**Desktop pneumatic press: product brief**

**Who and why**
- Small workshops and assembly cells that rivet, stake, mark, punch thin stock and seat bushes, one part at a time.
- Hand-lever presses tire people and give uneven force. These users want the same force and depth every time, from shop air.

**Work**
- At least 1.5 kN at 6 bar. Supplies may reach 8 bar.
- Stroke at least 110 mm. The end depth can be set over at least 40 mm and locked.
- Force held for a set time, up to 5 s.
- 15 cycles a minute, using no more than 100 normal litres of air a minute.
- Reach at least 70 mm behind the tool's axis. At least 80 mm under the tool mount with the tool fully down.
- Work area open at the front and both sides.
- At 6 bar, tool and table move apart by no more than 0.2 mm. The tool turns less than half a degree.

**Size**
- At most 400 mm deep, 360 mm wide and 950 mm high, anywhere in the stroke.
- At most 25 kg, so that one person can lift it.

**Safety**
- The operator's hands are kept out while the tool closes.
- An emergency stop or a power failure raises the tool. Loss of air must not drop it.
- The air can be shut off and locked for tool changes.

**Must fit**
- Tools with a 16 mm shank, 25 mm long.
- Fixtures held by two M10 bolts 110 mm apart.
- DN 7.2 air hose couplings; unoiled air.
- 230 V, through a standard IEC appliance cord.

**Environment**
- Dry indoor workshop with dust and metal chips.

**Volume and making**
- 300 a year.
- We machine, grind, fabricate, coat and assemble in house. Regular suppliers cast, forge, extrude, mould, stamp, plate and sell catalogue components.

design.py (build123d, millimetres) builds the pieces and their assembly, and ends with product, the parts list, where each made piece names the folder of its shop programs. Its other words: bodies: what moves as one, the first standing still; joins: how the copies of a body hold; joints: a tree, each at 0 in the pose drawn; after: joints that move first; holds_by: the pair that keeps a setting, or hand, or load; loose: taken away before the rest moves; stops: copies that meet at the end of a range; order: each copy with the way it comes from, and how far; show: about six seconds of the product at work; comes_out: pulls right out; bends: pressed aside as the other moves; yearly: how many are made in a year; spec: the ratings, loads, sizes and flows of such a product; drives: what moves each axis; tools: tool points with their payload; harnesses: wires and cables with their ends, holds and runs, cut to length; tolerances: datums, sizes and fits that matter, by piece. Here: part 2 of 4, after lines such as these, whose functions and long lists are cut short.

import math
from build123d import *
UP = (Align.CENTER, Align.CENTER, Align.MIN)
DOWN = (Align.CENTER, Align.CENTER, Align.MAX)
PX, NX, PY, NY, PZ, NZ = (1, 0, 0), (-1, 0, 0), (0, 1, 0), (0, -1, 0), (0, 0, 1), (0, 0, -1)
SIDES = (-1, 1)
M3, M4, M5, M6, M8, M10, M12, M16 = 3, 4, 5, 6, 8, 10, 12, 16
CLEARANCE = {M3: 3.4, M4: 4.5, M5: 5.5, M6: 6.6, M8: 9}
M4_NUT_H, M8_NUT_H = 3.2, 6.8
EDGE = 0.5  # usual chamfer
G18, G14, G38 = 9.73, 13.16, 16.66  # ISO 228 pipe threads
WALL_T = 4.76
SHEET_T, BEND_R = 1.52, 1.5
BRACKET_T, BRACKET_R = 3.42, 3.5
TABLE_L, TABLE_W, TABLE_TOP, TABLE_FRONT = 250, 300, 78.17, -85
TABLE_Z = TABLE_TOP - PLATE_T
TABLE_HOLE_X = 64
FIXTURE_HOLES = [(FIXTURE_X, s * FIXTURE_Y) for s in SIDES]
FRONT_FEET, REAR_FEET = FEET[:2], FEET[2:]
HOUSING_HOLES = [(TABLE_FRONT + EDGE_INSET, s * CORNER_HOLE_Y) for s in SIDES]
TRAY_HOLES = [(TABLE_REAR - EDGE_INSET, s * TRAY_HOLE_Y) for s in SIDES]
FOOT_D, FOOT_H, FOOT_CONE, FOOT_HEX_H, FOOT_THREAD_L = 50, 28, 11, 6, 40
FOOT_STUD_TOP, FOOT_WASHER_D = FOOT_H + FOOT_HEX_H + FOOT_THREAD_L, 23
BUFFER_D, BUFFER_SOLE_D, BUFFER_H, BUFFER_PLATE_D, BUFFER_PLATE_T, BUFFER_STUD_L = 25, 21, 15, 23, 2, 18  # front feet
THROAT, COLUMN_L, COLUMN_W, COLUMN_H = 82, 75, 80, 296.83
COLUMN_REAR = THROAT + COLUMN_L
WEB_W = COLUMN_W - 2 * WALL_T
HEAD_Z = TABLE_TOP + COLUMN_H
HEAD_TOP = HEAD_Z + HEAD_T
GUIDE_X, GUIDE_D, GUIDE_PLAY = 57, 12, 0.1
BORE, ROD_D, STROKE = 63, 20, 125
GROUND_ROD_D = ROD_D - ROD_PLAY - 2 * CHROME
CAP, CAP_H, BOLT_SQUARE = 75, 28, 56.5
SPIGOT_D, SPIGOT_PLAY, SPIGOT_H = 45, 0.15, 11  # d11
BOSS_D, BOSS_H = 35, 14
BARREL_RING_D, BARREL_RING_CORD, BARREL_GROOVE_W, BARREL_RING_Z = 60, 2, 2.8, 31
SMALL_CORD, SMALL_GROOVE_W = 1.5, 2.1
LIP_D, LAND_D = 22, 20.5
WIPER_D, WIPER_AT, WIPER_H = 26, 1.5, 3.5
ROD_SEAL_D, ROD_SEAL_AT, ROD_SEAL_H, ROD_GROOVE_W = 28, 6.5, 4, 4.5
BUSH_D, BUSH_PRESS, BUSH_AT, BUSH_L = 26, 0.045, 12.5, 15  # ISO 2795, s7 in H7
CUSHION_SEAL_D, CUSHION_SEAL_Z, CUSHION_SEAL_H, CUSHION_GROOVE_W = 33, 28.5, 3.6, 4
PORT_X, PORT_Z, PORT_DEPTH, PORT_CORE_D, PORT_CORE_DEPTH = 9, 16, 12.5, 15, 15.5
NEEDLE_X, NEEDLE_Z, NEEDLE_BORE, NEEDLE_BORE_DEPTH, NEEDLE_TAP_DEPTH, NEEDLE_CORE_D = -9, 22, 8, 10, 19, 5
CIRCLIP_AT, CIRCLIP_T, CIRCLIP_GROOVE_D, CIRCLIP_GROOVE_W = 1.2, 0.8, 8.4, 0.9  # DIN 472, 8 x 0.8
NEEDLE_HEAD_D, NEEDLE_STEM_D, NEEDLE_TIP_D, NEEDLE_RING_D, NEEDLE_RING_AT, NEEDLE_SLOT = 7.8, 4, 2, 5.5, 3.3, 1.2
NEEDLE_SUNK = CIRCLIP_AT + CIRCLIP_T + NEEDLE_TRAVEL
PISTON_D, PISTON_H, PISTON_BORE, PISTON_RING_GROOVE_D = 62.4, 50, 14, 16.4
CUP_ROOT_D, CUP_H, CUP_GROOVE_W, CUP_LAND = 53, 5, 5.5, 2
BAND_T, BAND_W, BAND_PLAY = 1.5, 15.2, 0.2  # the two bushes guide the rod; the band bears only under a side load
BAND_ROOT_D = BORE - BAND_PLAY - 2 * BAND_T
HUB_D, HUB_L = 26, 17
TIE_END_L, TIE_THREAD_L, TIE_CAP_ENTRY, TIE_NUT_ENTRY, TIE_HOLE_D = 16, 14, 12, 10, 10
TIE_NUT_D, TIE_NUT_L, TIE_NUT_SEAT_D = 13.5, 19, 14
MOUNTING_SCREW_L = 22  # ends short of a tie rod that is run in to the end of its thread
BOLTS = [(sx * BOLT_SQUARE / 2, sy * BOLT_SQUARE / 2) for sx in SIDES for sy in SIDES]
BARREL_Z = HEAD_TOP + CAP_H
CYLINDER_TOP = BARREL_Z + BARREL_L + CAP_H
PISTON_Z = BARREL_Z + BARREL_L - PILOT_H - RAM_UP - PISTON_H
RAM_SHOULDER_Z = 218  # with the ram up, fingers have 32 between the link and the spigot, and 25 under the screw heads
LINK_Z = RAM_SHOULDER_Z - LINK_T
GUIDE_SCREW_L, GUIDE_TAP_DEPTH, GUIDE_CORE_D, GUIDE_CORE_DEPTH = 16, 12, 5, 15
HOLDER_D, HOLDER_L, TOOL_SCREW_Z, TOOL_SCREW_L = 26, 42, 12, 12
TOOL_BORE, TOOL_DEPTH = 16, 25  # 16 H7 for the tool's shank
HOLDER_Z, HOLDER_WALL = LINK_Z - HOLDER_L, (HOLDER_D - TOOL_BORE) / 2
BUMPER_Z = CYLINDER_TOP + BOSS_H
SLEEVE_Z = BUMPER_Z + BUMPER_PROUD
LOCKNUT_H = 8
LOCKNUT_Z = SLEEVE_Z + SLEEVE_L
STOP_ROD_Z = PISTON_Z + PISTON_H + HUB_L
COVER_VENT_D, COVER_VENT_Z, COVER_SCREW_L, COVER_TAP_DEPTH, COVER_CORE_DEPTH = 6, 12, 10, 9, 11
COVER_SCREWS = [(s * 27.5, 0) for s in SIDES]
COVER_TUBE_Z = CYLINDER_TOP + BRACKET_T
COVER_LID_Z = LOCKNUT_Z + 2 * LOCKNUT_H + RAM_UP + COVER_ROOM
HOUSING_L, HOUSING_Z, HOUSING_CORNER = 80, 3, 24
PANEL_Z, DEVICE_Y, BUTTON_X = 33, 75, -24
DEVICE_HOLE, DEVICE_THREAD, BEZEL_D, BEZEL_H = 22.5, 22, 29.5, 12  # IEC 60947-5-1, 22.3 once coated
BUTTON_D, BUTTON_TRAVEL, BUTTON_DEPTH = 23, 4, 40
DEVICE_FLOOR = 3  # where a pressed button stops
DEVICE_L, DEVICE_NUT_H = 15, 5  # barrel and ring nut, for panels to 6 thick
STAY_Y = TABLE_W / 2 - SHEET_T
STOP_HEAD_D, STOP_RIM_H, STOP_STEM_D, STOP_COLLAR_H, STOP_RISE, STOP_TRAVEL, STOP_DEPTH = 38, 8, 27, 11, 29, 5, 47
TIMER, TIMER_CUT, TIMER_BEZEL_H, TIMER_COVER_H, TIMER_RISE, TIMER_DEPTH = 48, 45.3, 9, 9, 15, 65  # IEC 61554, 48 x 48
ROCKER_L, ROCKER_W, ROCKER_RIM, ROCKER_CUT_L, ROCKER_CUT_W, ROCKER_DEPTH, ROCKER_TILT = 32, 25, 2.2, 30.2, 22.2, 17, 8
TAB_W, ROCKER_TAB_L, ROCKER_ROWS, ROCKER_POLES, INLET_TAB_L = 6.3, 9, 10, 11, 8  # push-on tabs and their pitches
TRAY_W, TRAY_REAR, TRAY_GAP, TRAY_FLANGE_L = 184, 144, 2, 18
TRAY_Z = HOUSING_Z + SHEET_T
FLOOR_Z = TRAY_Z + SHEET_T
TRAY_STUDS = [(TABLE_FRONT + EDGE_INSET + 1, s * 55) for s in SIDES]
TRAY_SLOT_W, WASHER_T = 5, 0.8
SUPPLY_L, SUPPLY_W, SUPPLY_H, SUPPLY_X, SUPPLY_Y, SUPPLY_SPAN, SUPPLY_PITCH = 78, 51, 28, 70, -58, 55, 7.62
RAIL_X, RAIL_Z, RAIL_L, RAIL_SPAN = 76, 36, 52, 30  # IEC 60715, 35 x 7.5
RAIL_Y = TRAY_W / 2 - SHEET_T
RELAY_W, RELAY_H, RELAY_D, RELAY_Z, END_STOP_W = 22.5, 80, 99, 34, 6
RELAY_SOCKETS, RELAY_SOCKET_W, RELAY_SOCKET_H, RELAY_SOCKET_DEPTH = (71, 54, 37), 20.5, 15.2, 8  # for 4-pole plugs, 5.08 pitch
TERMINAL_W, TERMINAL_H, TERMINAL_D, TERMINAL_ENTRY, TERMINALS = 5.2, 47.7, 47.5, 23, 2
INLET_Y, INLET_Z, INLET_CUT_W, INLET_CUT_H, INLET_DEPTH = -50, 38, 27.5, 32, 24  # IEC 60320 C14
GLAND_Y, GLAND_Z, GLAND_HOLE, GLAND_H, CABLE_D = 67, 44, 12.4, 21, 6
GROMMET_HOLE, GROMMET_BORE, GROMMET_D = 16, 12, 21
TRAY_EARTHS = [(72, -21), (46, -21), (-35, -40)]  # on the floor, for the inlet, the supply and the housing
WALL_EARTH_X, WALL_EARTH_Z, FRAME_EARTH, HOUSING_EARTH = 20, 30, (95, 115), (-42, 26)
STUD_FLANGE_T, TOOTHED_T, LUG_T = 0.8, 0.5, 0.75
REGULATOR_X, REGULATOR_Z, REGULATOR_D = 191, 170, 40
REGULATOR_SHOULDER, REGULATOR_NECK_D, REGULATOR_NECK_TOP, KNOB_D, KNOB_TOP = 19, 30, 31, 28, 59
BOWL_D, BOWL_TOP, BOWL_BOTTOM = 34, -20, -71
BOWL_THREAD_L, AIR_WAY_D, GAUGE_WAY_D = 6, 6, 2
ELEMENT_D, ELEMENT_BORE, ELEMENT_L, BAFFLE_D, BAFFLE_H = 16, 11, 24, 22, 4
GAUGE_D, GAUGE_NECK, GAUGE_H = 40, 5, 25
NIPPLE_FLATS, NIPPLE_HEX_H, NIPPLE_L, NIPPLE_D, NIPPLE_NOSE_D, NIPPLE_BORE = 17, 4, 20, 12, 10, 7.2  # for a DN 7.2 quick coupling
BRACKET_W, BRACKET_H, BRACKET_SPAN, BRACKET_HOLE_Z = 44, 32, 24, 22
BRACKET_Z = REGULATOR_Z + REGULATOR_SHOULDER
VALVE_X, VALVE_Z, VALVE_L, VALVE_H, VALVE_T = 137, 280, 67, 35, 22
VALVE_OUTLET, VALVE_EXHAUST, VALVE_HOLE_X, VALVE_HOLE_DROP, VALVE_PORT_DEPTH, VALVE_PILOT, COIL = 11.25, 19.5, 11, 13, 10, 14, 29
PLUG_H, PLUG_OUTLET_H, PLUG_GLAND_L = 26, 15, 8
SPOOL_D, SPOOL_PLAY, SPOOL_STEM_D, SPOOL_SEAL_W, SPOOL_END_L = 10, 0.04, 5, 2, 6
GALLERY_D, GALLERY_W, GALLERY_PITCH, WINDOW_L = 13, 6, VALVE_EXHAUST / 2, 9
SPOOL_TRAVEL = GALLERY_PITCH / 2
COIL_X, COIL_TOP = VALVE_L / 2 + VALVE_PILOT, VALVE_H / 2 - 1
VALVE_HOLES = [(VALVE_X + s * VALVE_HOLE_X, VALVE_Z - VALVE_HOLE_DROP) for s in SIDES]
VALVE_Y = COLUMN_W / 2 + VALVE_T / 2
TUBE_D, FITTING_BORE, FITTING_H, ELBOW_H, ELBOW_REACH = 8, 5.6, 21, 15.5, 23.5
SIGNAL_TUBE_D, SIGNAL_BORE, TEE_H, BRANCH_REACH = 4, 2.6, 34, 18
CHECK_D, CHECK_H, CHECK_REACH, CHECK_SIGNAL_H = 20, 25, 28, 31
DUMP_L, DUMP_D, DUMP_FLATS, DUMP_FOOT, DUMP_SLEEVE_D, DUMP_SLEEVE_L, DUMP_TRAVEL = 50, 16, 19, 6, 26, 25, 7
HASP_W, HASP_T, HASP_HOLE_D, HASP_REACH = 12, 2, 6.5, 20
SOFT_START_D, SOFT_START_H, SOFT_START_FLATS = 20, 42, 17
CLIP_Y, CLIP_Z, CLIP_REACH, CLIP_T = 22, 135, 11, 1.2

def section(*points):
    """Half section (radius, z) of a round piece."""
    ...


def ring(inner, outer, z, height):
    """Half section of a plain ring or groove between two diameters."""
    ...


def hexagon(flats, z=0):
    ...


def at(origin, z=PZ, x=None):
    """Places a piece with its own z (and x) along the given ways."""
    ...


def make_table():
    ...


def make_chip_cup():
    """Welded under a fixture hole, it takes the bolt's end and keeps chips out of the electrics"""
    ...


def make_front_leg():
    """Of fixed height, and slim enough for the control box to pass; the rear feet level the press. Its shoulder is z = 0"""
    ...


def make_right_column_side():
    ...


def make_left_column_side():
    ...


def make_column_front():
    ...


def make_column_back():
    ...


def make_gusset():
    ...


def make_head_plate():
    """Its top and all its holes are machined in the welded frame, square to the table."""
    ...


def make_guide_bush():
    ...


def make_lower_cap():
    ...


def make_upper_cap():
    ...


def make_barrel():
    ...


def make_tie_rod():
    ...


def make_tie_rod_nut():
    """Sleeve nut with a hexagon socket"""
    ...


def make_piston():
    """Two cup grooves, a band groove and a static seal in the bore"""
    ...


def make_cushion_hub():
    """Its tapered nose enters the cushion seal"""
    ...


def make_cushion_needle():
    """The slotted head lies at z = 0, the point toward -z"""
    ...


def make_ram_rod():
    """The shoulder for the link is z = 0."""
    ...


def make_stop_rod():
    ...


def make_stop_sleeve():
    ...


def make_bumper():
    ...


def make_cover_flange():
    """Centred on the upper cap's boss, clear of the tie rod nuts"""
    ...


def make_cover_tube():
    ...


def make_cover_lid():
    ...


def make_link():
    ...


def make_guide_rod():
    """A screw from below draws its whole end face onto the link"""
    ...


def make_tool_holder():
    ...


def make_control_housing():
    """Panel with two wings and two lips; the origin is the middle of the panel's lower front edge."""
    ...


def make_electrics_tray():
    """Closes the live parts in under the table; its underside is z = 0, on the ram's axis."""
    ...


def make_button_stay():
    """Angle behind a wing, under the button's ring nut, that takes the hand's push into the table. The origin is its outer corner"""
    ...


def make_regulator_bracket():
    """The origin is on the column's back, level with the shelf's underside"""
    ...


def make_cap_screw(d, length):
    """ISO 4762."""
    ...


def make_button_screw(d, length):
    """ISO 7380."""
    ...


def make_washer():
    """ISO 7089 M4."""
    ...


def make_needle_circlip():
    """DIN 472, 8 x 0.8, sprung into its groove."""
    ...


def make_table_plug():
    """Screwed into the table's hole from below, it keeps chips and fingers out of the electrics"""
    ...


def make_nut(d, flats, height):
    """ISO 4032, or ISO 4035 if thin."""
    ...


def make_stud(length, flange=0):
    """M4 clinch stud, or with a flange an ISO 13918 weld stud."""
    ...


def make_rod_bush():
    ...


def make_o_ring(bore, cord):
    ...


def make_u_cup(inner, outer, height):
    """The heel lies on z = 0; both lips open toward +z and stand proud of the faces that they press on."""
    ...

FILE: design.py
def make_wiper():
    """The body fills its groove from z = 0; the lip leans outward onto the rod."""
    r = ROD_D / 2
    with BuildPart() as wiper:
        revolve(section((r - 0.3, -1), (r + 0.4, -1), (LIP_D / 2, 0), (WIPER_D / 2, 0), (WIPER_D / 2, WIPER_H), (r + 0.3, WIPER_H), (r + 0.3, 1)))
    return wiper.part


def make_cushion_seal():
    """Its lip shuts on the hub against the trapped air, and lifts to let supply air by."""
    r, rim = HUB_D / 2, CUSHION_SEAL_D / 2
    with BuildPart() as seal:
        revolve(section((r + 0.5, 0), (rim, 0), (rim, CUSHION_SEAL_H), (rim - 1.3, CUSHION_SEAL_H), (r + 1.6, CUSHION_SEAL_H / 2),
                        (r + 0.7, CUSHION_SEAL_H), (r - 0.4, CUSHION_SEAL_H)))
    return seal.part


def make_wear_band():
    with BuildPart() as band:
        revolve(ring(BAND_ROOT_D, BORE - BAND_PLAY, 0.1, BAND_W - 0.2))
        with Locations((BORE / 2, 0)):
            Box(8, 2, BAND_W, align=UP, mode=Mode.SUBTRACT)
    return band.part


def make_foot_pad():
    with BuildPart() as pad:
        Cylinder(FOOT_D / 2, FOOT_H, align=UP)
        chamfer(pad.edges().group_by(Axis.Z)[-1], FOOT_CONE)
        fillet(pad.edges().group_by(Axis.Z)[0], 1.5)
        with Locations((0, 0, FOOT_H)):
            Hole(M8 / 2, FOOT_H / 2)
    return pad.part


def make_foot_stud():
    with BuildPart() as stud:
        revolve(ring(0, M8, FOOT_H / 2, FOOT_STUD_TOP - FOOT_H / 2))
        chamfer(stud.edges().group_by(Axis.Z)[-1], 0.8)
        revolve(ring(0, FOOT_WASHER_D, FOOT_H, 1))
        extrude(hexagon(13, FOOT_H), FOOT_HEX_H)
    return stud.part


def make_front_foot_pad():
    """Its top is z = 0"""
    with BuildPart() as pad:
        Cone(BUFFER_SOLE_D / 2, BUFFER_D / 2, BUFFER_H, align=DOWN)
        fillet(pad.edges().group_by(Axis.Z)[0], 1.5)
        Hole(BUFFER_PLATE_D / 2, BUFFER_PLATE_T)
    return pad.part


def make_front_foot_stud():
    with BuildPart() as stud:
        Cylinder(M6 / 2, BUFFER_STUD_L, align=UP)
        chamfer(stud.edges().group_by(Axis.Z)[-1], 0.6)
        Cylinder(BUFFER_PLATE_D / 2, BUFFER_PLATE_T, align=DOWN)
    return stud.part


# ======== Bought: air

def make_regulator_body():
    """The ports lie along y at z = 0, the gauge port toward +x."""
    r = REGULATOR_D / 2
    with BuildPart() as body:
        revolve(section((0, BOWL_TOP), (r - 1, BOWL_TOP), (r - 0.5, BOWL_TOP + 1), (r - 0.5, REGULATOR_SHOULDER),
                        (REGULATOR_NECK_D / 2, REGULATOR_SHOULDER), (REGULATOR_NECK_D / 2, REGULATOR_NECK_TOP), (0, REGULATOR_NECK_TOP)))
        revolve(ring(0, 20, REGULATOR_NECK_TOP, 18))  # spring bonnet, and the bead that keeps the knob on it
        revolve(ring(0, 21.5, REGULATOR_NECK_TOP + 14, 2))
        Box(22, REGULATOR_D, 22)
        Box(REGULATOR_D, 16, 16)
        with Locations(*[at((0, s * r, 0), (0, s, 0)) for s in SIDES]):
            Hole(G14 / 2, PORT_DEPTH)  # ISO 228 G1/4
        with Locations(at((r, 0, 0), PX)):
            Hole(G18 / 2, 9)
        revolve(ring(0, BOWL_D, BOWL_TOP, BOWL_THREAD_L), mode=Mode.SUBTRACT)
        revolve(ring(0, M10, BOWL_TOP, 2 * BOWL_THREAD_L + 1), mode=Mode.SUBTRACT)
        # The air goes from the inlet down into the bowl, and up through the element to the outlet and the gauge
        with Locations((0, -(ELEMENT_D + AIR_WAY_D) / 2), (0, 0, AIR_WAY_D / 2)):
            Cylinder(AIR_WAY_D / 2, -BOWL_TOP, align=DOWN, mode=Mode.SUBTRACT)
        for way, d in ((PY, AIR_WAY_D - EDGE), (PX, GAUGE_WAY_D)):
            with Locations(at((0, 0, 0), way)):
                Cylinder(d / 2, r, align=UP, mode=Mode.SUBTRACT)
    return body.part


def make_inlet_nipple():
    """G1/4 plug for the air line's coupling; uncoupled, it vents the filter and its bowl."""
    body, nose = NIPPLE_D / 2, NIPPLE_NOSE_D / 2
    steps = [(body, 0), (body, 7), (nose, 8), (nose, 10.5), (body, 11.5), (body, 14), (nose, 15), (nose, NIPPLE_L), (0, NIPPLE_L), (0, 0)]
    with BuildPart() as nipple:
        extrude(hexagon(NIPPLE_FLATS), NIPPLE_HEX_H)
        Cylinder(G14 / 2, 8, align=DOWN)
        revolve(section(*[(r, NIPPLE_HEX_H + z) for r, z in steps]))
        chamfer(nipple.edges().group_by(Axis.Z)[0] + nipple.edges().group_by(Axis.Z)[-1], EDGE)
        Hole(NIPPLE_BORE / 2)
    return nipple.part


def make_regulator_knob():
    with BuildPart() as knob:
        revolve(ring(0, KNOB_D, REGULATOR_NECK_TOP, KNOB_TOP - REGULATOR_NECK_TOP))
        fillet(knob.edges().group_by(Axis.Z)[-1], 2)
        revolve(ring(0, 20.2, REGULATOR_NECK_TOP, 18.2), mode=Mode.SUBTRACT)
        revolve(ring(0, 21.7, REGULATOR_NECK_TOP + 13.9, 2.2), mode=Mode.SUBTRACT)
        with Locations((0, 0, KNOB_TOP)), PolarLocations(KNOB_D / 2 + 0.5, 12):
            Cylinder(1.5, 20, align=DOWN, mode=Mode.SUBTRACT)
    return knob.part


def make_ring_nut(thread, outer, height):
    """Fluted panel nut."""
    with BuildPart() as nut:
        with BuildSketch():
            Circle(outer / 2)
            with PolarLocations(outer / 2, 12):
                Circle(1, mode=Mode.SUBTRACT)
            Circle(thread / 2, mode=Mode.SUBTRACT)
        extrude(amount=height)
    return nut.part


def make_filter_bowl():
    with BuildPart() as bowl:
        revolve(ring(0, BOWL_D, BOWL_BOTTOM, BOWL_TOP + BOWL_THREAD_L - BOWL_BOTTOM))
        fillet(bowl.edges().group_by(Axis.Z)[0], 5)
        offset(amount=-2.5, openings=bowl.faces().sort_by(Axis.Z)[-1])
        revolve(ring(0, 9, BOWL_BOTTOM - 12, 12))  # drain
    return bowl.part


def make_filter_element():
    r = ELEMENT_D / 2
    with BuildPart() as element:
        revolve(section((0, -ELEMENT_L - BAFFLE_H), (BAFFLE_D / 2, -ELEMENT_L - BAFFLE_H), (r, -ELEMENT_L), (r, 0), (0, 0)))
        Cylinder(M10 / 2, BOWL_THREAD_L, align=UP)
        revolve(ring(0, AIR_WAY_D, -ELEMENT_L, ELEMENT_L + BOWL_THREAD_L), mode=Mode.SUBTRACT)
        revolve(ring(0, ELEMENT_BORE, -ELEMENT_L, ELEMENT_L - 2), mode=Mode.SUBTRACT)
        with Locations((0, 0, -ELEMENT_L / 2)), PolarLocations(r, 6):
            Box(r, 3, ELEMENT_L - 6, mode=Mode.SUBTRACT)
    return element.part


def make_gauge_case():
    with BuildPart() as case:
        revolve(ring(0, GAUGE_D - 1, GAUGE_NECK, GAUGE_H - GAUGE_NECK - 1))
        fillet(case.edges().group_by(Axis.Z)[0], 2.5)
        revolve(ring(0, GAUGE_D - 4, GAUGE_H - 5, 5), mode=Mode.SUBTRACT)
        Box(12, 12, GAUGE_NECK, align=UP)
        Cylinder(G18 / 2, 8, align=DOWN)
    return case.part


def make_gauge_bezel():
    with BuildPart() as bezel:
        revolve(ring(GAUGE_D - 5, GAUGE_D + 0.5, GAUGE_H - 6, 6))
        revolve(ring(0, GAUGE_D - 1, GAUGE_H - 6, 5), mode=Mode.SUBTRACT)
    return bezel.part


def make_gauge_dial():
    with BuildPart() as dial:
        revolve(ring(0, GAUGE_D - 4, GAUGE_H - 5, 1))
        revolve(ring(0, 1.5, GAUGE_H - 4, 1.5))  # the pointer's arbor
        with Locations((0, 0, GAUGE_H - 4)), PolarLocations(GAUGE_D / 2 - 5.5, 11, -45, 270, endpoint=True):
            Box(3.5, 0.6, 0.3, align=DOWN, mode=Mode.SUBTRACT)
    return dial.part


def make_gauge_pointer():
    with BuildPart() as pointer:
        with BuildSketch(Plane.XY.offset(GAUGE_H - 4)):
            Polygon((-4, -1), (13, -0.3), (13, 0.3), (-4, 1), align=None, rotation=225)
            Circle(2)
            Circle(0.75, mode=Mode.SUBTRACT)
        extrude(amount=1.5)
    return pointer.part


def make_valve_body():
    """The spool runs along x; outlets toward +y, supply and exhausts toward -y."""
    with BuildPart() as body:
        Box(VALVE_L, VALVE_H, VALVE_T)
        fillet(body.edges().filter_by(Axis.X), 1)
        with Locations(*[(s * VALVE_HOLE_X, -VALVE_HOLE_DROP) for s in SIDES]):
            Hole(2.15)
        with Locations(*[at((s * VALVE_OUTLET, VALVE_H / 2, 0), PY) for s in SIDES], at((0, -VALVE_H / 2, 0), NY)):
            Hole(G14 / 2, VALVE_PORT_DEPTH)
        with Locations(*[at((s * VALVE_EXHAUST, -VALVE_H / 2, 0), NY) for s in SIDES]):
            Hole(G18 / 2, VALVE_PORT_DEPTH)
        # The spool's bore, with a gallery and a window for each port: S, B, P, A and R along x
        with Locations(at((0, 0, 0), PX)):
            Hole(SPOOL_D / 2)
        for k in range(-2, 3):
            with Locations(at((k * GALLERY_PITCH, 0, 0), PX)):
                Cylinder(GALLERY_D / 2, GALLERY_W, mode=Mode.SUBTRACT)
            with BuildSketch(Plane((k * GALLERY_PITCH, 0, 0), x_dir=PZ, z_dir=PY if k % 2 else NY)):
                SlotOverall(WINDOW_L, GALLERY_W)
            extrude(amount=VALVE_H / 2, mode=Mode.SUBTRACT)
    return body.part


def make_valve_spool():
    """The pilot end lies toward +z. The valve's own spring holds it where P feeds B and A vents to R; shifted, P feeds A and B vents to S"""
    d = SPOOL_D - SPOOL_PLAY
    spring_end, pilot_end = SPOOL_TRAVEL - VALVE_L / 2, VALVE_L / 2
    with BuildPart() as spool:
        for z in (spring_end, pilot_end - SPOOL_END_L):
            revolve(ring(0, d, z, SPOOL_END_L))
        with Locations(*[(0, 0, k * SPOOL_TRAVEL) for k in (-3, 0, 1, 4)]):
            Cylinder(d / 2, SPOOL_SEAL_W)  # sealing collars
        chamfer(spool.edges().filter_by(GeomType.CIRCLE), 0.3)
        revolve(ring(0, SPOOL_STEM_D, spring_end, pilot_end - spring_end))
    return spool.part


def make_valve_end_cover():
    with BuildPart() as cover:
        with Locations((-VALVE_L / 2 - 2.5, 0)):
            Box(5, VALVE_H - 1, VALVE_T - 0.6)
        fillet(cover.edges().filter_by(Axis.X), 1)
    return cover.part


def make_valve_coil():
    """Pilot block, coil and plug."""
    with BuildPart() as coil:
        with Locations((COIL_X - VALVE_PILOT / 2, 0)):
            Box(VALVE_PILOT, VALVE_H - 1, VALVE_T - 0.6)
        fillet(coil.edges().filter_by(Axis.X), 1)
        with Locations((COIL_X + COIL / 2, COIL_TOP - COIL / 2)):
            Box(COIL, COIL, VALVE_T - 1)
        with Locations((COIL_X + COIL / 2 + 0.5, COIL_TOP + PLUG_H / 2)):
            Box(COIL - 1, PLUG_H, VALVE_T - 2)
        chamfer(coil.edges().group_by(Axis.Y)[-1], 1)
        with Locations(at((COIL_X + COIL / 2, COIL_TOP + PLUG_H, 0), PY)):
            Hole(2.5, 1.5)  # the plug's screw
        with Locations(at((COIL_X + COIL, COIL_TOP + PLUG_OUTLET_H, 0), PX)):
            Cylinder(8, PLUG_GLAND_L, align=UP)
        with Locations(at((COIL_X + COIL, COIL_TOP - COIL / 2, 0), PX)):
            Cylinder(7.5, 4, align=UP)  # coil nut
        with Locations(at((COIL_X - VALVE_PILOT / 2, COIL_TOP, 0), PY)):
            Hole(1.5, 3)  # the manual override lies sunk, so that only a pin can work it
    return coil.part


def push_in_socket(tube_d, reach):
    """Body, collet and release ring of a push-in connection, along z."""
    with BuildPart() as socket:
        Cylinder(tube_d / 2 + 2.8, reach - 2.5, align=UP)
        Cylinder(tube_d / 2 + 1, reach, align=UP)
        revolve(ring(0, tube_d + 4, reach - 1.4, 1.4))
    return socket.part


def make_straight_fitting():
    """G1/4 push-in fitting; here and in the other fittings, the tube ends at the mouth of its socket"""
    with BuildPart() as fitting:
        extrude(hexagon(16), 5.5)
        Cylinder(G14 / 2, 7, align=DOWN)
        add(push_in_socket(TUBE_D, FITTING_H))
        Hole(FITTING_BORE / 2)
    return fitting.part


def make_elbow(thread, flats):
    """Push-in elbow that swivels on its stud; the tube goes in from +x."""
    length = 8
    with BuildPart() as elbow:
        Cylinder(7.5, ELBOW_H + 7.5, align=UP)
        fillet(elbow.edges().group_by(Axis.Z)[-1], 3)
        extrude(hexagon(flats), 5.5)
        Cylinder(thread / 2, length, align=DOWN)
        chamfer(elbow.edges().group_by(Axis.Z)[0], 0.8)
        with Locations(at((0, 0, ELBOW_H), PX)):
            add(push_in_socket(TUBE_D, ELBOW_REACH))
            Cylinder(FITTING_BORE / 2, ELBOW_REACH, align=UP, mode=Mode.SUBTRACT)
        revolve(ring(0, FITTING_BORE + 1, -length, length + ELBOW_H + 3.5), mode=Mode.SUBTRACT)
    return elbow.part


def make_run_tee():
    """G1/4 push-in tee; the branch toward +x feeds the upper cap, the narrow run the check valve's pilot"""
    with BuildPart() as tee:
        add(make_elbow(G14, 16))
        with Locations((0, 0, FITTING_H)):
            add(push_in_socket(SIGNAL_TUBE_D, TEE_H - FITTING_H))
        Hole(SIGNAL_BORE / 2)
    return tee.part


def make_pilot_check_valve():
    """G3/8 banjo that lets air out of the lower chamber only while its pilot has pressure; both tubes go in from +x. Its poppet is left out"""
    length = 8
    with BuildPart() as valve:
        Cylinder(6, CHECK_SIGNAL_H + 6, align=UP)
        fillet(valve.edges().group_by(Axis.Z)[-1], 1)
        Cylinder(2.5, CHECK_SIGNAL_H + 9, align=UP)  # release button, which lets the held air out
        Cylinder(CHECK_D / 2 - EDGE, CHECK_H, align=UP)
        extrude(hexagon(CHECK_D), 5.5)
        Cylinder(G38 / 2, length, align=DOWN)
        chamfer(valve.edges().group_by(Axis.Z)[0], 0.8)
        for z, tube_d, bore, reach in ((ELBOW_H, TUBE_D, FITTING_BORE, CHECK_REACH), (CHECK_SIGNAL_H, SIGNAL_TUBE_D, SIGNAL_BORE, BRANCH_REACH)):
            with Locations(at((0, 0, z), PX)):
                add(push_in_socket(tube_d, reach))
                Cylinder(bore / 2, reach, align=UP, mode=Mode.SUBTRACT)
        revolve(ring(0, FITTING_BORE + 1, -length, length + ELBOW_H + 3.5), mode=Mode.SUBTRACT)
    return valve.part


def make_dump_valve_body():
    shoulder = DUMP_FOOT + DUMP_SLEEVE_L + DUMP_TRAVEL
    eye, inner, outer = shoulder - DUMP_TRAVEL - HASP_W / 2, HASP_W / 2 - HASP_REACH, -HASP_W / 2 - HASP_REACH
    with BuildPart() as body:
        Cylinder(G14 / 2, 7, align=DOWN)
        Cylinder(DUMP_D / 2, DUMP_L, align=UP)
        extrude(hexagon(DUMP_FLATS), DUMP_FOOT)
        extrude(hexagon(DUMP_FLATS, shoulder), DUMP_L - shoulder)
        with BuildSketch(Plane.XZ):  # padlock hasp
            Polygon((0, shoulder), (0, DUMP_L), (outer, DUMP_L), (outer, eye), (inner, eye), (inner, shoulder), align=None)
            with Locations((-HASP_REACH, eye)):
                Circle(HASP_W / 2)
                Circle(HASP_HOLE_D / 2, mode=Mode.SUBTRACT)
        extrude(amount=HASP_T)
        Hole(TUBE_D / 2)
        with Locations((0, 0, DUMP_L)):
            Hole(G14 / 2, VALVE_PORT_DEPTH)
    return body.part


def make_dump_valve_sleeve():
    """Drawn open. Pushed back toward the inlet it shuts the supply and vents the 5/2 valve, and its eye meets the hasp's for a padlock"""
    start = DUMP_FOOT + DUMP_TRAVEL
    with BuildPart() as sleeve:
        revolve(ring(0, DUMP_SLEEVE_D, start, DUMP_SLEEVE_L))
        chamfer(sleeve.edges().filter_by(GeomType.CIRCLE), 1)
        with BuildSketch(Plane.XZ.offset(-0.3)):
            with Locations((-HASP_REACH, start + DUMP_SLEEVE_L - HASP_W / 2)):
                Rectangle(HASP_REACH, HASP_W, align=(Align.MIN, Align.CENTER))
                Circle(HASP_W / 2)
                Circle(HASP_HOLE_D / 2, mode=Mode.SUBTRACT)
        extrude(amount=-HASP_T)
        Hole((DUMP_D + 0.1) / 2)
    return sleeve.part


def make_soft_start_valve():
    """G1/4 banjo that fills the press through a needle, and opens fully at two thirds of the set pressure."""
    length = 8
    with BuildPart() as valve:
        Cylinder(SOFT_START_D / 2, SOFT_START_H - 12, align=UP)
        extrude(hexagon(SOFT_START_FLATS), SOFT_START_H)
        Cylinder(G14 / 2, length, align=DOWN)
        chamfer(valve.edges().group_by(Axis.Z)[0], 0.8)
        with Locations((0, 0, SOFT_START_H)):
            Hole(3, 2)  # the needle's sunk screw
        with Locations(at((0, 0, ELBOW_H), PX)):
            add(push_in_socket(TUBE_D, ELBOW_REACH))
            Cylinder(FITTING_BORE / 2, ELBOW_REACH, align=UP, mode=Mode.SUBTRACT)
        revolve(ring(0, FITTING_BORE + 1, -length, length + ELBOW_H + 3.5), mode=Mode.SUBTRACT)
    return valve.part


def make_throttle_silencer():
    with BuildPart() as silencer:
        extrude(hexagon(12), 5)
        revolve(section((0, -7), (G18 / 2, -7), (G18 / 2, 0), (5.5, 5), (5.5, 13), (2, 13), (2, 21), (4, 21), (4, 25), (0, 25)))
        extrude(hexagon(7, 13), 3)
        revolve(ring(0, FITTING_BORE, -7, 19), mode=Mode.SUBTRACT)
        with Locations(at((0, 0, 9), PX), at((0, 0, 9), PY)):
            Hole(1.75)
    return silencer.part


# ======== Bought: electrics; panel devices seat on z = 0 and face +z

def make_start_button_barrel():
    with BuildPart() as barrel:
        Cylinder(BEZEL_D / 2, BEZEL_H / 2, align=UP)
        Cylinder(DEVICE_THREAD / 2, DEVICE_L, align=DOWN)
        revolve(ring(0, BUTTON_D + 0.3, DEVICE_FLOOR, BEZEL_H), mode=Mode.SUBTRACT)
    return barrel.part


def make_start_button_bezel():
    with BuildPart() as bezel:
        revolve(ring(BUTTON_D + 0.3, BEZEL_D - 0.5, BEZEL_H / 2, BEZEL_H / 2))
        chamfer(bezel.edges().group_by(Axis.Z)[-1].sort_by(SortBy.RADIUS)[-1], 1)
    return bezel.part


def make_start_button():
    with BuildPart() as button:
        revolve(ring(0, BUTTON_D, DEVICE_FLOOR + BUTTON_TRAVEL, BEZEL_H + 1 - DEVICE_FLOOR - BUTTON_TRAVEL))
        fillet(button.edges().group_by(Axis.Z)[-1], 0.8)
    return button.part


def make_contact_block(depth):
    """Two contacts on a coupling that clips to the end of a 22 mm barrel"""
    with BuildPart() as block:
        with BuildSketch(Plane.XY.offset(-DEVICE_L)):
            RectangleRounded(18, 28, 2)
        extrude(amount=DEVICE_L - depth)
        revolve(ring(DEVICE_THREAD, DEVICE_THREAD + 4, -DEVICE_L, 4))
        with Locations((0, 0, -depth)):
            Box(0.6, 28, 15, align=UP, mode=Mode.SUBTRACT)
        with Locations(*[at((sx * 4.5, sy * 14, 6 - depth), (0, sy, 0)) for sx in SIDES for sy in SIDES]):
            Hole(2.4, 2)  # terminal screws
    return block.part


def make_emergency_stop_body():
    with BuildPart() as body:
        Cylinder(BEZEL_D / 2 + 1, STOP_COLLAR_H, align=UP)
        fillet(body.edges().group_by(Axis.Z)[-1], 1.2)
        Cylinder(DEVICE_THREAD / 2, DEVICE_L, align=DOWN)
        revolve(ring(0, STOP_STEM_D + 0.3, DEVICE_FLOOR, STOP_COLLAR_H), mode=Mode.SUBTRACT)
    return body.part


def make_emergency_stop_head():
    """A mushroom whose skirt tapers to the stem that slides in the collar."""
    stem, rim, foot = STOP_STEM_D / 2, STOP_HEAD_D / 2, DEVICE_FLOOR + STOP_TRAVEL
    with BuildPart() as head:
        revolve(section((0, foot), (stem, foot), (stem, STOP_COLLAR_H + STOP_TRAVEL), (rim, STOP_RISE - STOP_RIM_H), (rim, STOP_RISE), (0, STOP_RISE)))
        fillet(head.edges().filter_by(GeomType.CIRCLE).group_by(SortBy.RADIUS)[-1], 3.5)
    return head.part


def make_rocker_housing():
    end = ROCKER_CUT_L / 2
    with BuildPart() as housing:
        Box(ROCKER_L, ROCKER_W, ROCKER_RIM, align=UP)
        fillet(housing.edges().filter_by(Axis.Z), 1)
        Box(ROCKER_CUT_L - 0.3, ROCKER_CUT_W - 0.3, ROCKER_DEPTH, align=DOWN)
        with BuildSketch(Plane.XZ):  # snap wedges
            Polygon((end - 0.2, -11), (end + 0.6, -SHEET_T - 0.1), (end - 0.2, -SHEET_T - 0.1), align=None)
            mirror(about=Plane.YZ)
        extrude(amount=5, both=True)
        with Locations((0, 0, -6)):
            Box(ROCKER_CUT_L - 4, ROCKER_CUT_W - 3.7, ROCKER_L, align=UP, mode=Mode.SUBTRACT)
        with Locations(at((0, 0, ROCKER_RIM / 2), PY)):
            Cylinder(0.65, ROCKER_CUT_W - 1.8, mode=Mode.SUBTRACT)
        with Locations((ROCKER_ROWS / 2, 0, -ROCKER_DEPTH)), GridLocations(ROCKER_ROWS, ROCKER_POLES, 2, 2):
            Box(0.8, TAB_W, ROCKER_TAB_L, align=DOWN)
    return housing.part


def make_rocker():
    """About its pivot."""
    r = ROCKER_CUT_L / 2 - 2.2
    with BuildPart() as rocker:
        with BuildSketch(Plane.XZ):
            Circle(r)
            Polygon((0, 3), (-r, 5), (-r, -3), (r, -3), (r, 5), align=None, mode=Mode.INTERSECT)
        extrude(amount=ROCKER_CUT_W / 2 - 2, both=True)
        with Locations(at((0, 0, 0), PY)):
            Cylinder(0.6, ROCKER_CUT_W - 1.9)
    return rocker.part


def make_timer_case():
    with BuildPart() as case:
        Box(TIMER, TIMER, TIMER_BEZEL_H, align=UP)
        fillet(case.edges().filter_by(Axis.Z), 1.5)
        Box(TIMER_CUT - 0.6, TIMER_CUT - 0.6, TIMER_DEPTH, align=DOWN)
        with Locations((0, 11, TIMER_BEZEL_H)):
            Box(36, 13, 1, align=DOWN, mode=Mode.SUBTRACT)  # display
        with Locations((0, -10, TIMER_BEZEL_H)), GridLocations(7, 0, 5, 1):
            Box(6.4, 16, 1.5, align=UP)  # setting switches
            with GridLocations(0, 12, 1, 2):
                Box(3.5, 2, 3.5, align=UP)
        with Locations((0, 0, -TIMER_DEPTH)), GridLocations(9, 30, 4, 2):
            Hole(3, 2)  # terminal screws
    return case.part


def make_timer_cover():
    with BuildPart() as cover:
        with BuildSketch(Plane.XY.offset(TIMER_RISE)):
            RectangleRounded(TIMER + 2.4, TIMER + 2.4, 2.7)
        extrude(amount=-TIMER_COVER_H)
        offset(amount=-1.2, openings=cover.faces().sort_by(Axis.Z)[0])
    return cover.part


def make_timer_clamp():
    with BuildPart() as clamp:
        with BuildSketch(Plane.XY.offset(-SHEET_T)):
            Rectangle(TIMER + 6, TIMER + 1)
            Rectangle(TIMER_CUT - 0.6, TIMER_CUT - 0.6, mode=Mode.SUBTRACT)
        extrude(amount=-10)
    return clamp.part


def make_power_supply():
    """The terminals face -x."""
    step, front = 14, -SUPPLY_L / 2
    with BuildPart() as supply:
        Box(SUPPLY_L, SUPPLY_W, 4, align=UP)
        with Locations((step / 2, 0)):
            Box(SUPPLY_L - step, SUPPLY_W, SUPPLY_H, align=UP)
        with Locations((front + step / 2, 0)):
            Box(step, 5 * SUPPLY_PITCH, 17, align=UP)
            with GridLocations(0, SUPPLY_PITCH, 1, 6):
                Box(step, 1.2, 23, align=UP)
            with GridLocations(0, SUPPLY_PITCH, 1, 5):
                Cylinder(2.7, 19.5, align=UP)
        with Locations((step / 2, 0, SUPPLY_H)), GridLocations(8, 8, 7, 5):
            Hole(2.5, 2)
        with GridLocations(SUPPLY_SPAN, 0, 2, 1):
            Hole(M3 / 2, 3)
    return supply.part


def rail_section(play=0):
    """IEC 60715 top hat, 35 x 7.5, across a rail that runs along x."""
    half = [(13.5 + play, -play), (13.5 + play, 6.5 - play), (17.5 + play, 6.5 - play), (17.5 + play, 7.5)]
    with BuildSketch(Plane.YZ) as outline:
        Polygon(*half, *[(-y, z) for y, z in reversed(half)], align=None)
    return outline.sketch


def make_rail():
    with BuildPart() as rail:
        extrude(rail_section(), RAIL_L / 2, both=True)
        with Locations((0, 0, 1)):
            Box(RAIL_L, 25, 7, align=UP, mode=Mode.SUBTRACT)
        with GridLocations(RAIL_SPAN, 0, 2, 1):
            Hole(CLEARANCE[M4] / 2)
    return rail.part


def make_two_hand_relay():
    with BuildPart() as relay:
        with Locations((0, 0, 2)):
            Box(RELAY_W, RELAY_H, RELAY_D - 20, align=UP)
            Box(RELAY_W, RELAY_H - 30, RELAY_D, align=UP)
        extrude(rail_section(0.05), RELAY_W, both=True, mode=Mode.SUBTRACT)
        with Locations(*[at((0, RELAY_H / 2, z), PY) for z in RELAY_SOCKETS]):  # sockets of the plug-in terminals
            Box(RELAY_SOCKET_W, RELAY_SOCKET_H, RELAY_SOCKET_DEPTH, align=DOWN, mode=Mode.SUBTRACT)
    return relay.part


def make_rail_end_stop():
    with BuildPart() as stop:
        with Locations((0, 0, 2)):
            Box(END_STOP_W, 44, 33, align=UP)
        chamfer(stop.edges().filter_by(Axis.X).group_by(Axis.Z)[-1], 6)
        extrude(rail_section(), END_STOP_W, both=True, mode=Mode.SUBTRACT)
    return stop.part


def make_rail_terminal():
    """Ferrules are pushed in along y, with no tool."""
    with BuildPart() as terminal:
        with Locations((0, 0, 2)):
            Box(TERMINAL_W, TERMINAL_H, TERMINAL_D - 2, align=UP)
        chamfer(terminal.edges().filter_by(Axis.X).group_by(Axis.Z)[-1], 8)
        extrude(rail_section(0.05), TERMINAL_W, both=True, mode=Mode.SUBTRACT)
        with Locations(*[at((0, s * TERMINAL_H / 2, TERMINAL_ENTRY), (0, s, 0)) for s in SIDES]):
            Hole(1.6, 8)
        with Locations((0, 0, TERMINAL_D)), GridLocations(0, 22, 1, 2):
            Box(3, 4, 1, align=DOWN, mode=Mode.SUBTRACT)  # release buttons
    return terminal.part


def make_mains_inlet():
    pins, end = [(-7, 3), (7, 3), (0, 7)], INLET_CUT_W / 2
    with BuildPart() as inlet:
        with BuildSketch():
            RectangleRounded(31, 36, 2)
        extrude(amount=3)
        with BuildSketch():
            RectangleRounded(INLET_CUT_W - 0.4, INLET_CUT_H - 0.4, 2.3)
        extrude(amount=-INLET_DEPTH)
        with BuildSketch(Plane.XY.offset(3)):
            Polygon((-12.3, -3.3), (12.3, -3.3), (12.3, 8.3), (7.3, 13.3), (-7.3, 13.3), (-12.3, 8.3), align=None)
        extrude(amount=-16.5, mode=Mode.SUBTRACT)
        with Locations(*[(x, y, 1.5) for x, y in pins]):
            Box(2, 4, 15, align=DOWN)
        with Locations(*[(x, y, -INLET_DEPTH) for x, y in pins]):
            Box(0.8, TAB_W, INLET_TAB_L, align=DOWN)
        with BuildSketch(Plane.XZ):  # snap wedges
            Polygon((end - 0.5, -SHEET_T - 7), (end + 0.6, -SHEET_T - 0.1), (end - 0.5, -SHEET_T - 0.1), align=None)
            mirror(about=Plane.YZ)
        extrude(amount=4, both=True)
        with BuildSketch(Plane.XY.offset(3)):  # fuse drawer
            with Locations((0, -10.2)):
                Rectangle(24, 8)
                Rectangle(23, 7, mode=Mode.SUBTRACT)
        extrude(amount=-1.5, mode=Mode.SUBTRACT)
    return inlet.part


def make_cable_gland():
    """Drawn tightened on its cable."""
    with BuildPart() as gland:
        Cylinder(7, GLAND_H, align=UP)
        fillet(gland.edges().group_by(Axis.Z)[-1], 3.5)
        extrude(hexagon(15), 5)
        extrude(hexagon(15, 6), 8)
        Cylinder(M12 / 2, 8, align=DOWN)
        Hole(CABLE_D / 2)
        Cylinder(3.9, 16, mode=Mode.SUBTRACT)
    return gland.part


def make_grommet():
    with BuildPart() as grommet:
        revolve(ring(GROMMET_BORE, GROMMET_D, -SHEET_T - 2, SHEET_T + 4))
        revolve(ring(GROMMET_HOLE, GROMMET_D, -SHEET_T, SHEET_T), mode=Mode.SUBTRACT)
        fillet(grommet.edges().filter_by(GeomType.CIRCLE).group_by(SortBy.RADIUS)[-1], 0.8)
        fillet(grommet.edges().filter_by(GeomType.CIRCLE).filter_by(lambda e: math.isclose(e.radius, GROMMET_BORE / 2)), 0.4)
    return grommet.part


def make_cable_clip():
    """P-clip: the screw stands at the origin, the cable runs along y."""
    r = CABLE_D / 2
    with BuildPart() as clip:
        with BuildSketch(Plane.XZ):
            Polygon((-5, 0), (CLIP_REACH, 0), (CLIP_REACH, 2 * CLIP_T), (-5, 2 * CLIP_T), align=None)
            with Locations((CLIP_REACH, r + CLIP_T)):
                Circle(r + CLIP_T)
                Circle(r, mode=Mode.SUBTRACT)
        extrude(amount=5, both=True)
        Hole(CLEARANCE[M4] / 2)
    return clip.part


def make_tie_mount():
    with BuildPart() as mount:
        Box(19, 19, 1.5, align=UP)
        Box(9, 9, 4.5, align=UP)
        with Locations(Pos(0, 0, 1.5), Pos(0, 0, 1.5) * Rot(0, 0, 90)):
            Box(9, 4.5, 1.8, align=UP, mode=Mode.SUBTRACT)
    return mount.part


# ======== Places

LOWER_CAP = Pos(0, 0, HEAD_TOP)
UPPER_CAP = at((0, 0, CYLINDER_TOP), NZ, NX)
CAPS = [LOWER_CAP, UPPER_CAP]
GLANDS = [LOWER_CAP * Pos(0, 0, -SPIGOT_H), UPPER_CAP * Pos(0, 0, -BOSS_H)]
NEEDLE_MOUTHS = [cap * at((NEEDLE_X, CAP / 2, NEEDLE_Z), PY) for cap in CAPS]
NEEDLES = [mouth * Pos(0, 0, -NEEDLE_SUNK) for mouth in NEEDLE_MOUTHS]
PISTON_FACES = [at((0, 0, PISTON_Z), NZ), Pos(0, 0, PISTON_Z + PISTON_H)]
CHECK_VALVE = at((PORT_X, CAP / 2, HEAD_TOP + PORT_Z), PY) * Rot(0, 0, 20)
CAP_ELBOW = at((-PORT_X, CAP / 2, CYLINDER_TOP - PORT_Z), PY, NZ) * Rot(0, 0, -10)
REGULATOR = Pos(REGULATOR_X, 0, REGULATOR_Z)
AIR_INLET = at((REGULATOR_X, -REGULATOR_D / 2, REGULATOR_Z), NY)
DUMP_VALVE = at((REGULATOR_X, REGULATOR_D / 2, REGULATOR_Z), PY, NX)
SOFT_START = DUMP_VALVE * Pos(0, 0, DUMP_L)
GAUGE = at((REGULATOR_X + REGULATOR_D / 2, 0, REGULATOR_Z), PX)
VALVE = at((VALVE_X, VALVE_Y, VALVE_Z), NY)
VALVE_P = at((VALVE_X, VALVE_Y, VALVE_Z - VALVE_H / 2), NZ, PY)
VALVE_B, VALVE_A = (at((VALVE_X + s * VALVE_OUTLET, VALVE_Y, VALVE_Z + VALVE_H / 2), PZ, PY) for s in SIDES)
VALVE_TEE = VALVE_A * Rot(0, 0, 40)
BUTTONS = [at((BUTTON_X, s * TABLE_W / 2, PANEL_Z), (0, s, 0)) for s in SIDES]
STOP = at((TABLE_FRONT, DEVICE_Y, PANEL_Z), NX, NY)
TIMER_PLACE = at((TABLE_FRONT, 0, PANEL_Z), NX, NY)
ROCKER = at((TABLE_FRONT, -DEVICE_Y, PANEL_Z), NX, PZ)
BEHIND_PANEL = at((0, 0, -SHEET_T), NZ)
INLET = at((TRAY_REAR, INLET_Y, INLET_Z), PX)
CABLE_GLAND = at((TRAY_REAR, GLAND_Y, GLAND_Z), PX)
RAIL = at((RAIL_X, RAIL_Y, RAIL_Z), NY, PZ)
RELAY = at((RAIL_X, RAIL_Y, RELAY_Z), NY, PZ)
TERMINAL_ROW = RELAY * Pos((RELAY_W + TERMINALS * TERMINAL_W) / 2, 0, 0)
END_CLIPS = [RELAY * Pos(-(RELAY_W + END_STOP_W) / 2, 0, 0), TERMINAL_ROW * Pos((TERMINALS * TERMINAL_W + END_STOP_W) / 2, 0, 0)]
WELD_STUDS = [at((*FRAME_EARTH, TABLE_Z), NZ), at((TABLE_FRONT + SHEET_T, *HOUSING_EARTH), PX)]
CLINCH_STUDS = [*[Pos(x, y, TRAY_Z) for x, y in TRAY_EARTHS], at((WALL_EARTH_X, RAIL_Y, WALL_EARTH_Z), PY)]
EARTH_SEATS = [*[stud * Pos(0, 0, SHEET_T) for stud in CLINCH_STUDS], *[stud * Pos(0, 0, STUD_FLANGE_T) for stud in WELD_STUDS]]

if __name__ == "__main__":
    gusset, tie_rod, tie_rod_nut, hub, needle = make_gusset(), make_tie_rod(), make_tie_rod_nut(), make_cushion_hub(), make_cushion_needle()
    m4_nut, m8_nut, locknut = make_nut(M4, 7, M4_NUT_H), make_nut(M8, 13, M8_NUT_H), make_nut(M16, 24, LOCKNUT_H)
    m4_screw, m5_screw, device_nut = make_cap_screw(M4, 8), make_cap_screw(M5, 10), make_ring_nut(DEVICE_THREAD, 28, DEVICE_NUT_H)
    assembly = Compound(children=[
        Pos(0, 0, TABLE_Z) * make_table(),  # Table-1
        at((THROAT, -WEB_W / 2, TABLE_TOP), NY) * make_right_column_side(),  # Right column side-1
        at((THROAT, COLUMN_W / 2, TABLE_TOP), NY) * make_left_column_side(),  # Left column side-1
        at((THROAT, 0, TABLE_TOP), PX) * make_column_front(),  # Column front-1
        at((COLUMN_REAR - WALL_T, 0, TABLE_TOP), PX) * make_column_back(),  # Column back-1
        *[at((THROAT + (COLUMN_L - s * WALL_T) / 2, s * COLUMN_W / 2, TABLE_TOP), (s, 0, 0), (0, s, 0)) * gusset for s in SIDES],  # Gusset
        Pos(0, 0, HEAD_Z) * make_head_plate(),  # Head plate-1
        Pos(GUIDE_X, 0, HEAD_TOP) * make_guide_bush(),  # Guide bush-1
        Pos(TABLE_HOLE_X, 0, TABLE_Z) * make_table_plug(),  # Table plug-1
        *[Pos(x, y, TABLE_Z) * make_chip_cup() for x, y in FIXTURE_HOLES],  # Chip cup
        *[Pos(x, y, 0) * make_foot_pad() for x, y in REAR_FEET],  # Foot pad
        *[Pos(x, y, 0) * make_foot_stud() for x, y in REAR_FEET],  # Foot stud
        *[Pos(x, y, TABLE_Z - M8_NUT_H) * m8_nut for x, y in REAR_FEET],  # Foot nut
        *[Pos(x, y, TABLE_Z) * make_front_leg() for x, y in FRONT_FEET],  # Front leg
        *[Pos(x, y, BUFFER_H) * make_front_foot_pad() for x, y in FRONT_FEET],  # Front foot pad
        *[Pos(x, y, BUFFER_H) * make_front_foot_stud() for x, y in FRONT_FEET],  # Front foot stud

        LOWER_CAP * make_lower_cap(),  # Lower cap-1
        UPPER_CAP * make_upper_cap(),  # Upper cap-1
        Pos(0, 0, BARREL_Z) * make_barrel(),  # Cylinder barrel-1

        *[Pos(x, y, BARREL_Z - TIE_CAP_ENTRY) * tie_rod for x, y in BOLTS],  # Tie rod
        *[Pos(x, y, CYLINDER_TOP - TIE_NUT_L) * tie_rod_nut for x, y in BOLTS],  # Tie rod nut
        *[at((x, y, HEAD_Z), NZ) * make_cap_screw(M8, MOUNTING_SCREW_L) for x, y in BOLTS],  # Mounting screw
        *[gland * Pos(0, 0, BUSH_AT) * make_rod_bush() for gland in GLANDS],  # Rod bush
        *[gland * Pos(0, 0, ROD_SEAL_AT) * make_u_cup(GROUND_ROD_D, ROD_SEAL_D, ROD_SEAL_H) for gland in GLANDS],  # Rod seal
        *[gland * Pos(0, 0, WIPER_AT) * make_wiper() for gland in GLANDS],  # Wiper
        *[cap * Pos(0, 0, CUSHION_SEAL_Z) * make_cushion_seal() for cap in CAPS],  # Cushion seal
        *[cap * Pos(0, 0, BARREL_RING_Z) * make_o_ring(BARREL_RING_D, BARREL_RING_CORD) for cap in CAPS],  # Barrel O-ring
        *[place * needle for place in NEEDLES],  # Cushion needle
        *[place * Pos(0, 0, -NEEDLE_RING_AT) * make_o_ring(NEEDLE_RING_D, SMALL_CORD) for place in NEEDLES],  # Needle O-ring
        *[mouth * Pos(0, 0, -CIRCLIP_AT - CIRCLIP_T) * make_needle_circlip() for mouth in NEEDLE_MOUTHS],  # Needle circlip

        Pos(0, 0, PISTON_Z) * make_piston(),  # Piston-1
        *[face * hub for face in PISTON_FACES],  # Cushion hub
        *[face * Pos(0, 0, -CUP_LAND - CUP_GROOVE_W) * make_u_cup(CUP_ROOT_D, BORE, CUP_H) for face in PISTON_FACES],  # Piston seal
        Pos(0, 0, PISTON_Z + (PISTON_H - BAND_W) / 2) * make_wear_band(),  # Wear band-1
        Pos(0, 0, PISTON_Z + PISTON_H / 2) * make_o_ring(PISTON_BORE, SMALL_CORD),  # Piston O-ring-1
        Pos(0, 0, RAM_SHOULDER_Z) * make_ram_rod(),  # Ram rod-1
        Pos(0, 0, STOP_ROD_Z) * make_stop_rod(),  # Stop rod-1
        Pos(0, 0, SLEEVE_Z) * Rot(0, 0, -20) * make_stop_sleeve(),  # Stop sleeve-1
        Pos(0, 0, BUMPER_Z) * make_bumper(),  # Bumper-1
        *[Pos(0, 0, LOCKNUT_Z + k * LOCKNUT_H) * Rot(0, 0, 40 - 20 * k) * locknut for k in range(2)],  # Locknut
        Pos(0, 0, CYLINDER_TOP) * make_cover_flange(),  # Cover flange-1
        Pos(0, 0, COVER_TUBE_Z) * make_cover_tube(),  # Cover tube-1
        Pos(0, 0, COVER_LID_Z) * make_cover_lid(),  # Cover lid-1
        *[Pos(x, y, COVER_TUBE_Z) * make_cap_screw(M4, COVER_SCREW_L) for x, y in COVER_SCREWS],  # Cover screw
        Pos(0, 0, LINK_Z) * make_link(),  # Link-1
        Pos(GUIDE_X, 0, RAM_SHOULDER_Z) * make_guide_rod(),  # Guide rod-1
        at((GUIDE_X, 0, LINK_Z), NZ) * make_button_screw(M6, GUIDE_SCREW_L),  # Guide screw-1
        Pos(0, 0, HOLDER_Z) * make_tool_holder(),  # Tool holder-1
        at((-TOOL_BORE / 2 - TOOL_SCREW_L, 0, HOLDER_Z + TOOL_SCREW_Z), NX) * make_cap_screw(M5, TOOL_SCREW_L),  # Tool screw-1

        Pos(COLUMN_REAR, 0, BRACKET_Z) * make_regulator_bracket(),  # Regulator bracket-1
        *[at((COLUMN_REAR + BRACKET_T, s * BRACKET_SPAN / 2, BRACKET_Z + BRACKET_HOLE_Z), PX) * m4_screw for s in SIDES],  # Bracket screw
        REGULATOR * make_regulator_body(),  # Regulator body-1
        AIR_INLET * make_inlet_nipple(),  # Inlet nipple-1
        REGULATOR * make_regulator_knob(),  # Regulator knob-1
        Pos(REGULATOR_X, 0, BRACKET_Z + BRACKET_T) * make_ring_nut(REGULATOR_NECK_D, 39, 8),  # Regulator nut-1
        REGULATOR * make_filter_bowl(),  # Filter bowl-1
        REGULATOR * Pos(0, 0, BOWL_TOP + BOWL_THREAD_L) * make_filter_element(),  # Filter element-1
        GAUGE * make_gauge_case(),  # Gauge case-1
        GAUGE * make_gauge_bezel(),  # Gauge bezel-1
        GAUGE * make_gauge_dial(),  # Gauge dial-1
        GAUGE * make_gauge_pointer(),  # Gauge pointer-1
        DUMP_VALVE * make_dump_valve_body(),  # Dump valve body-1
        DUMP_VALVE * make_dump_valve_sleeve(),  # Dump valve sleeve-1
        SOFT_START * make_soft_start_valve(),  # Soft-start valve-1
        VALVE * make_valve_body(),  # Valve body-1
        VALVE * at((0, 0, 0), PX) * make_valve_spool(),  # Valve spool-1
        VALVE * make_valve_end_cover(),  # Valve end cover-1
        VALVE * make_valve_coil(),  # Valve coil-1
        *[at((x, VALVE_Y + VALVE_T / 2, z), PY) * make_cap_screw(M4, 30) for x, z in VALVE_HOLES],  # Valve screw
        *[place * make_straight_fitting() for place in (VALVE_P, VALVE_B)],  # Valve fitting
        VALVE_TEE * make_run_tee(),  # Valve tee-1
        *[at((VALVE_X + s * VALVE_EXHAUST, VALVE_Y, VALVE_Z - VALVE_H / 2), NZ, PY) * make_throttle_silencer() for s in SIDES],  # Throttle silencer
        CHECK_VALVE * make_pilot_check_valve(),  # Pilot check valve-1
        CAP_ELBOW * make_elbow(G38, 20),  # Cylinder elbow-1

        Pos(TABLE_FRONT, 0, HOUSING_Z) * make_control_housing(),  # Control housing-1
        Pos(0, 0, TRAY_Z) * make_electrics_tray(),  # Electrics tray-1
        *[at((x, y, TABLE_Z - SHEET_T), NZ) * m5_screw for x, y in HOUSING_HOLES + TRAY_HOLES],  # Box screw
        *[Pos(x, y, HOUSING_Z) * make_stud(8) for x, y in TRAY_STUDS],  # Tray stud
        *[Pos(x, y, FLOOR_Z) * make_washer() for x, y in TRAY_STUDS],  # Tray washer
        *[Pos(x, y, FLOOR_Z + WASHER_T) * m4_nut for x, y in TRAY_STUDS],  # Tray nut
        *[RAIL * Pos(s * RAIL_SPAN / 2, 0, -SHEET_T) * make_stud(8) for s in SIDES],  # Rail stud
        *[RAIL * Pos(s * RAIL_SPAN / 2, 0, 1) * m4_nut for s in SIDES],  # Rail nut
        *[place * make_start_button_barrel() for place in BUTTONS],  # Start button barrel
        *[place * make_start_button_bezel() for place in BUTTONS],  # Start button bezel
        *[place * make_start_button() for place in BUTTONS],  # Start button
        *[at((BUTTON_X, s * STAY_Y, TABLE_Z), NZ, (0, -s, 0)) * make_button_stay() for s in SIDES],  # Button stay
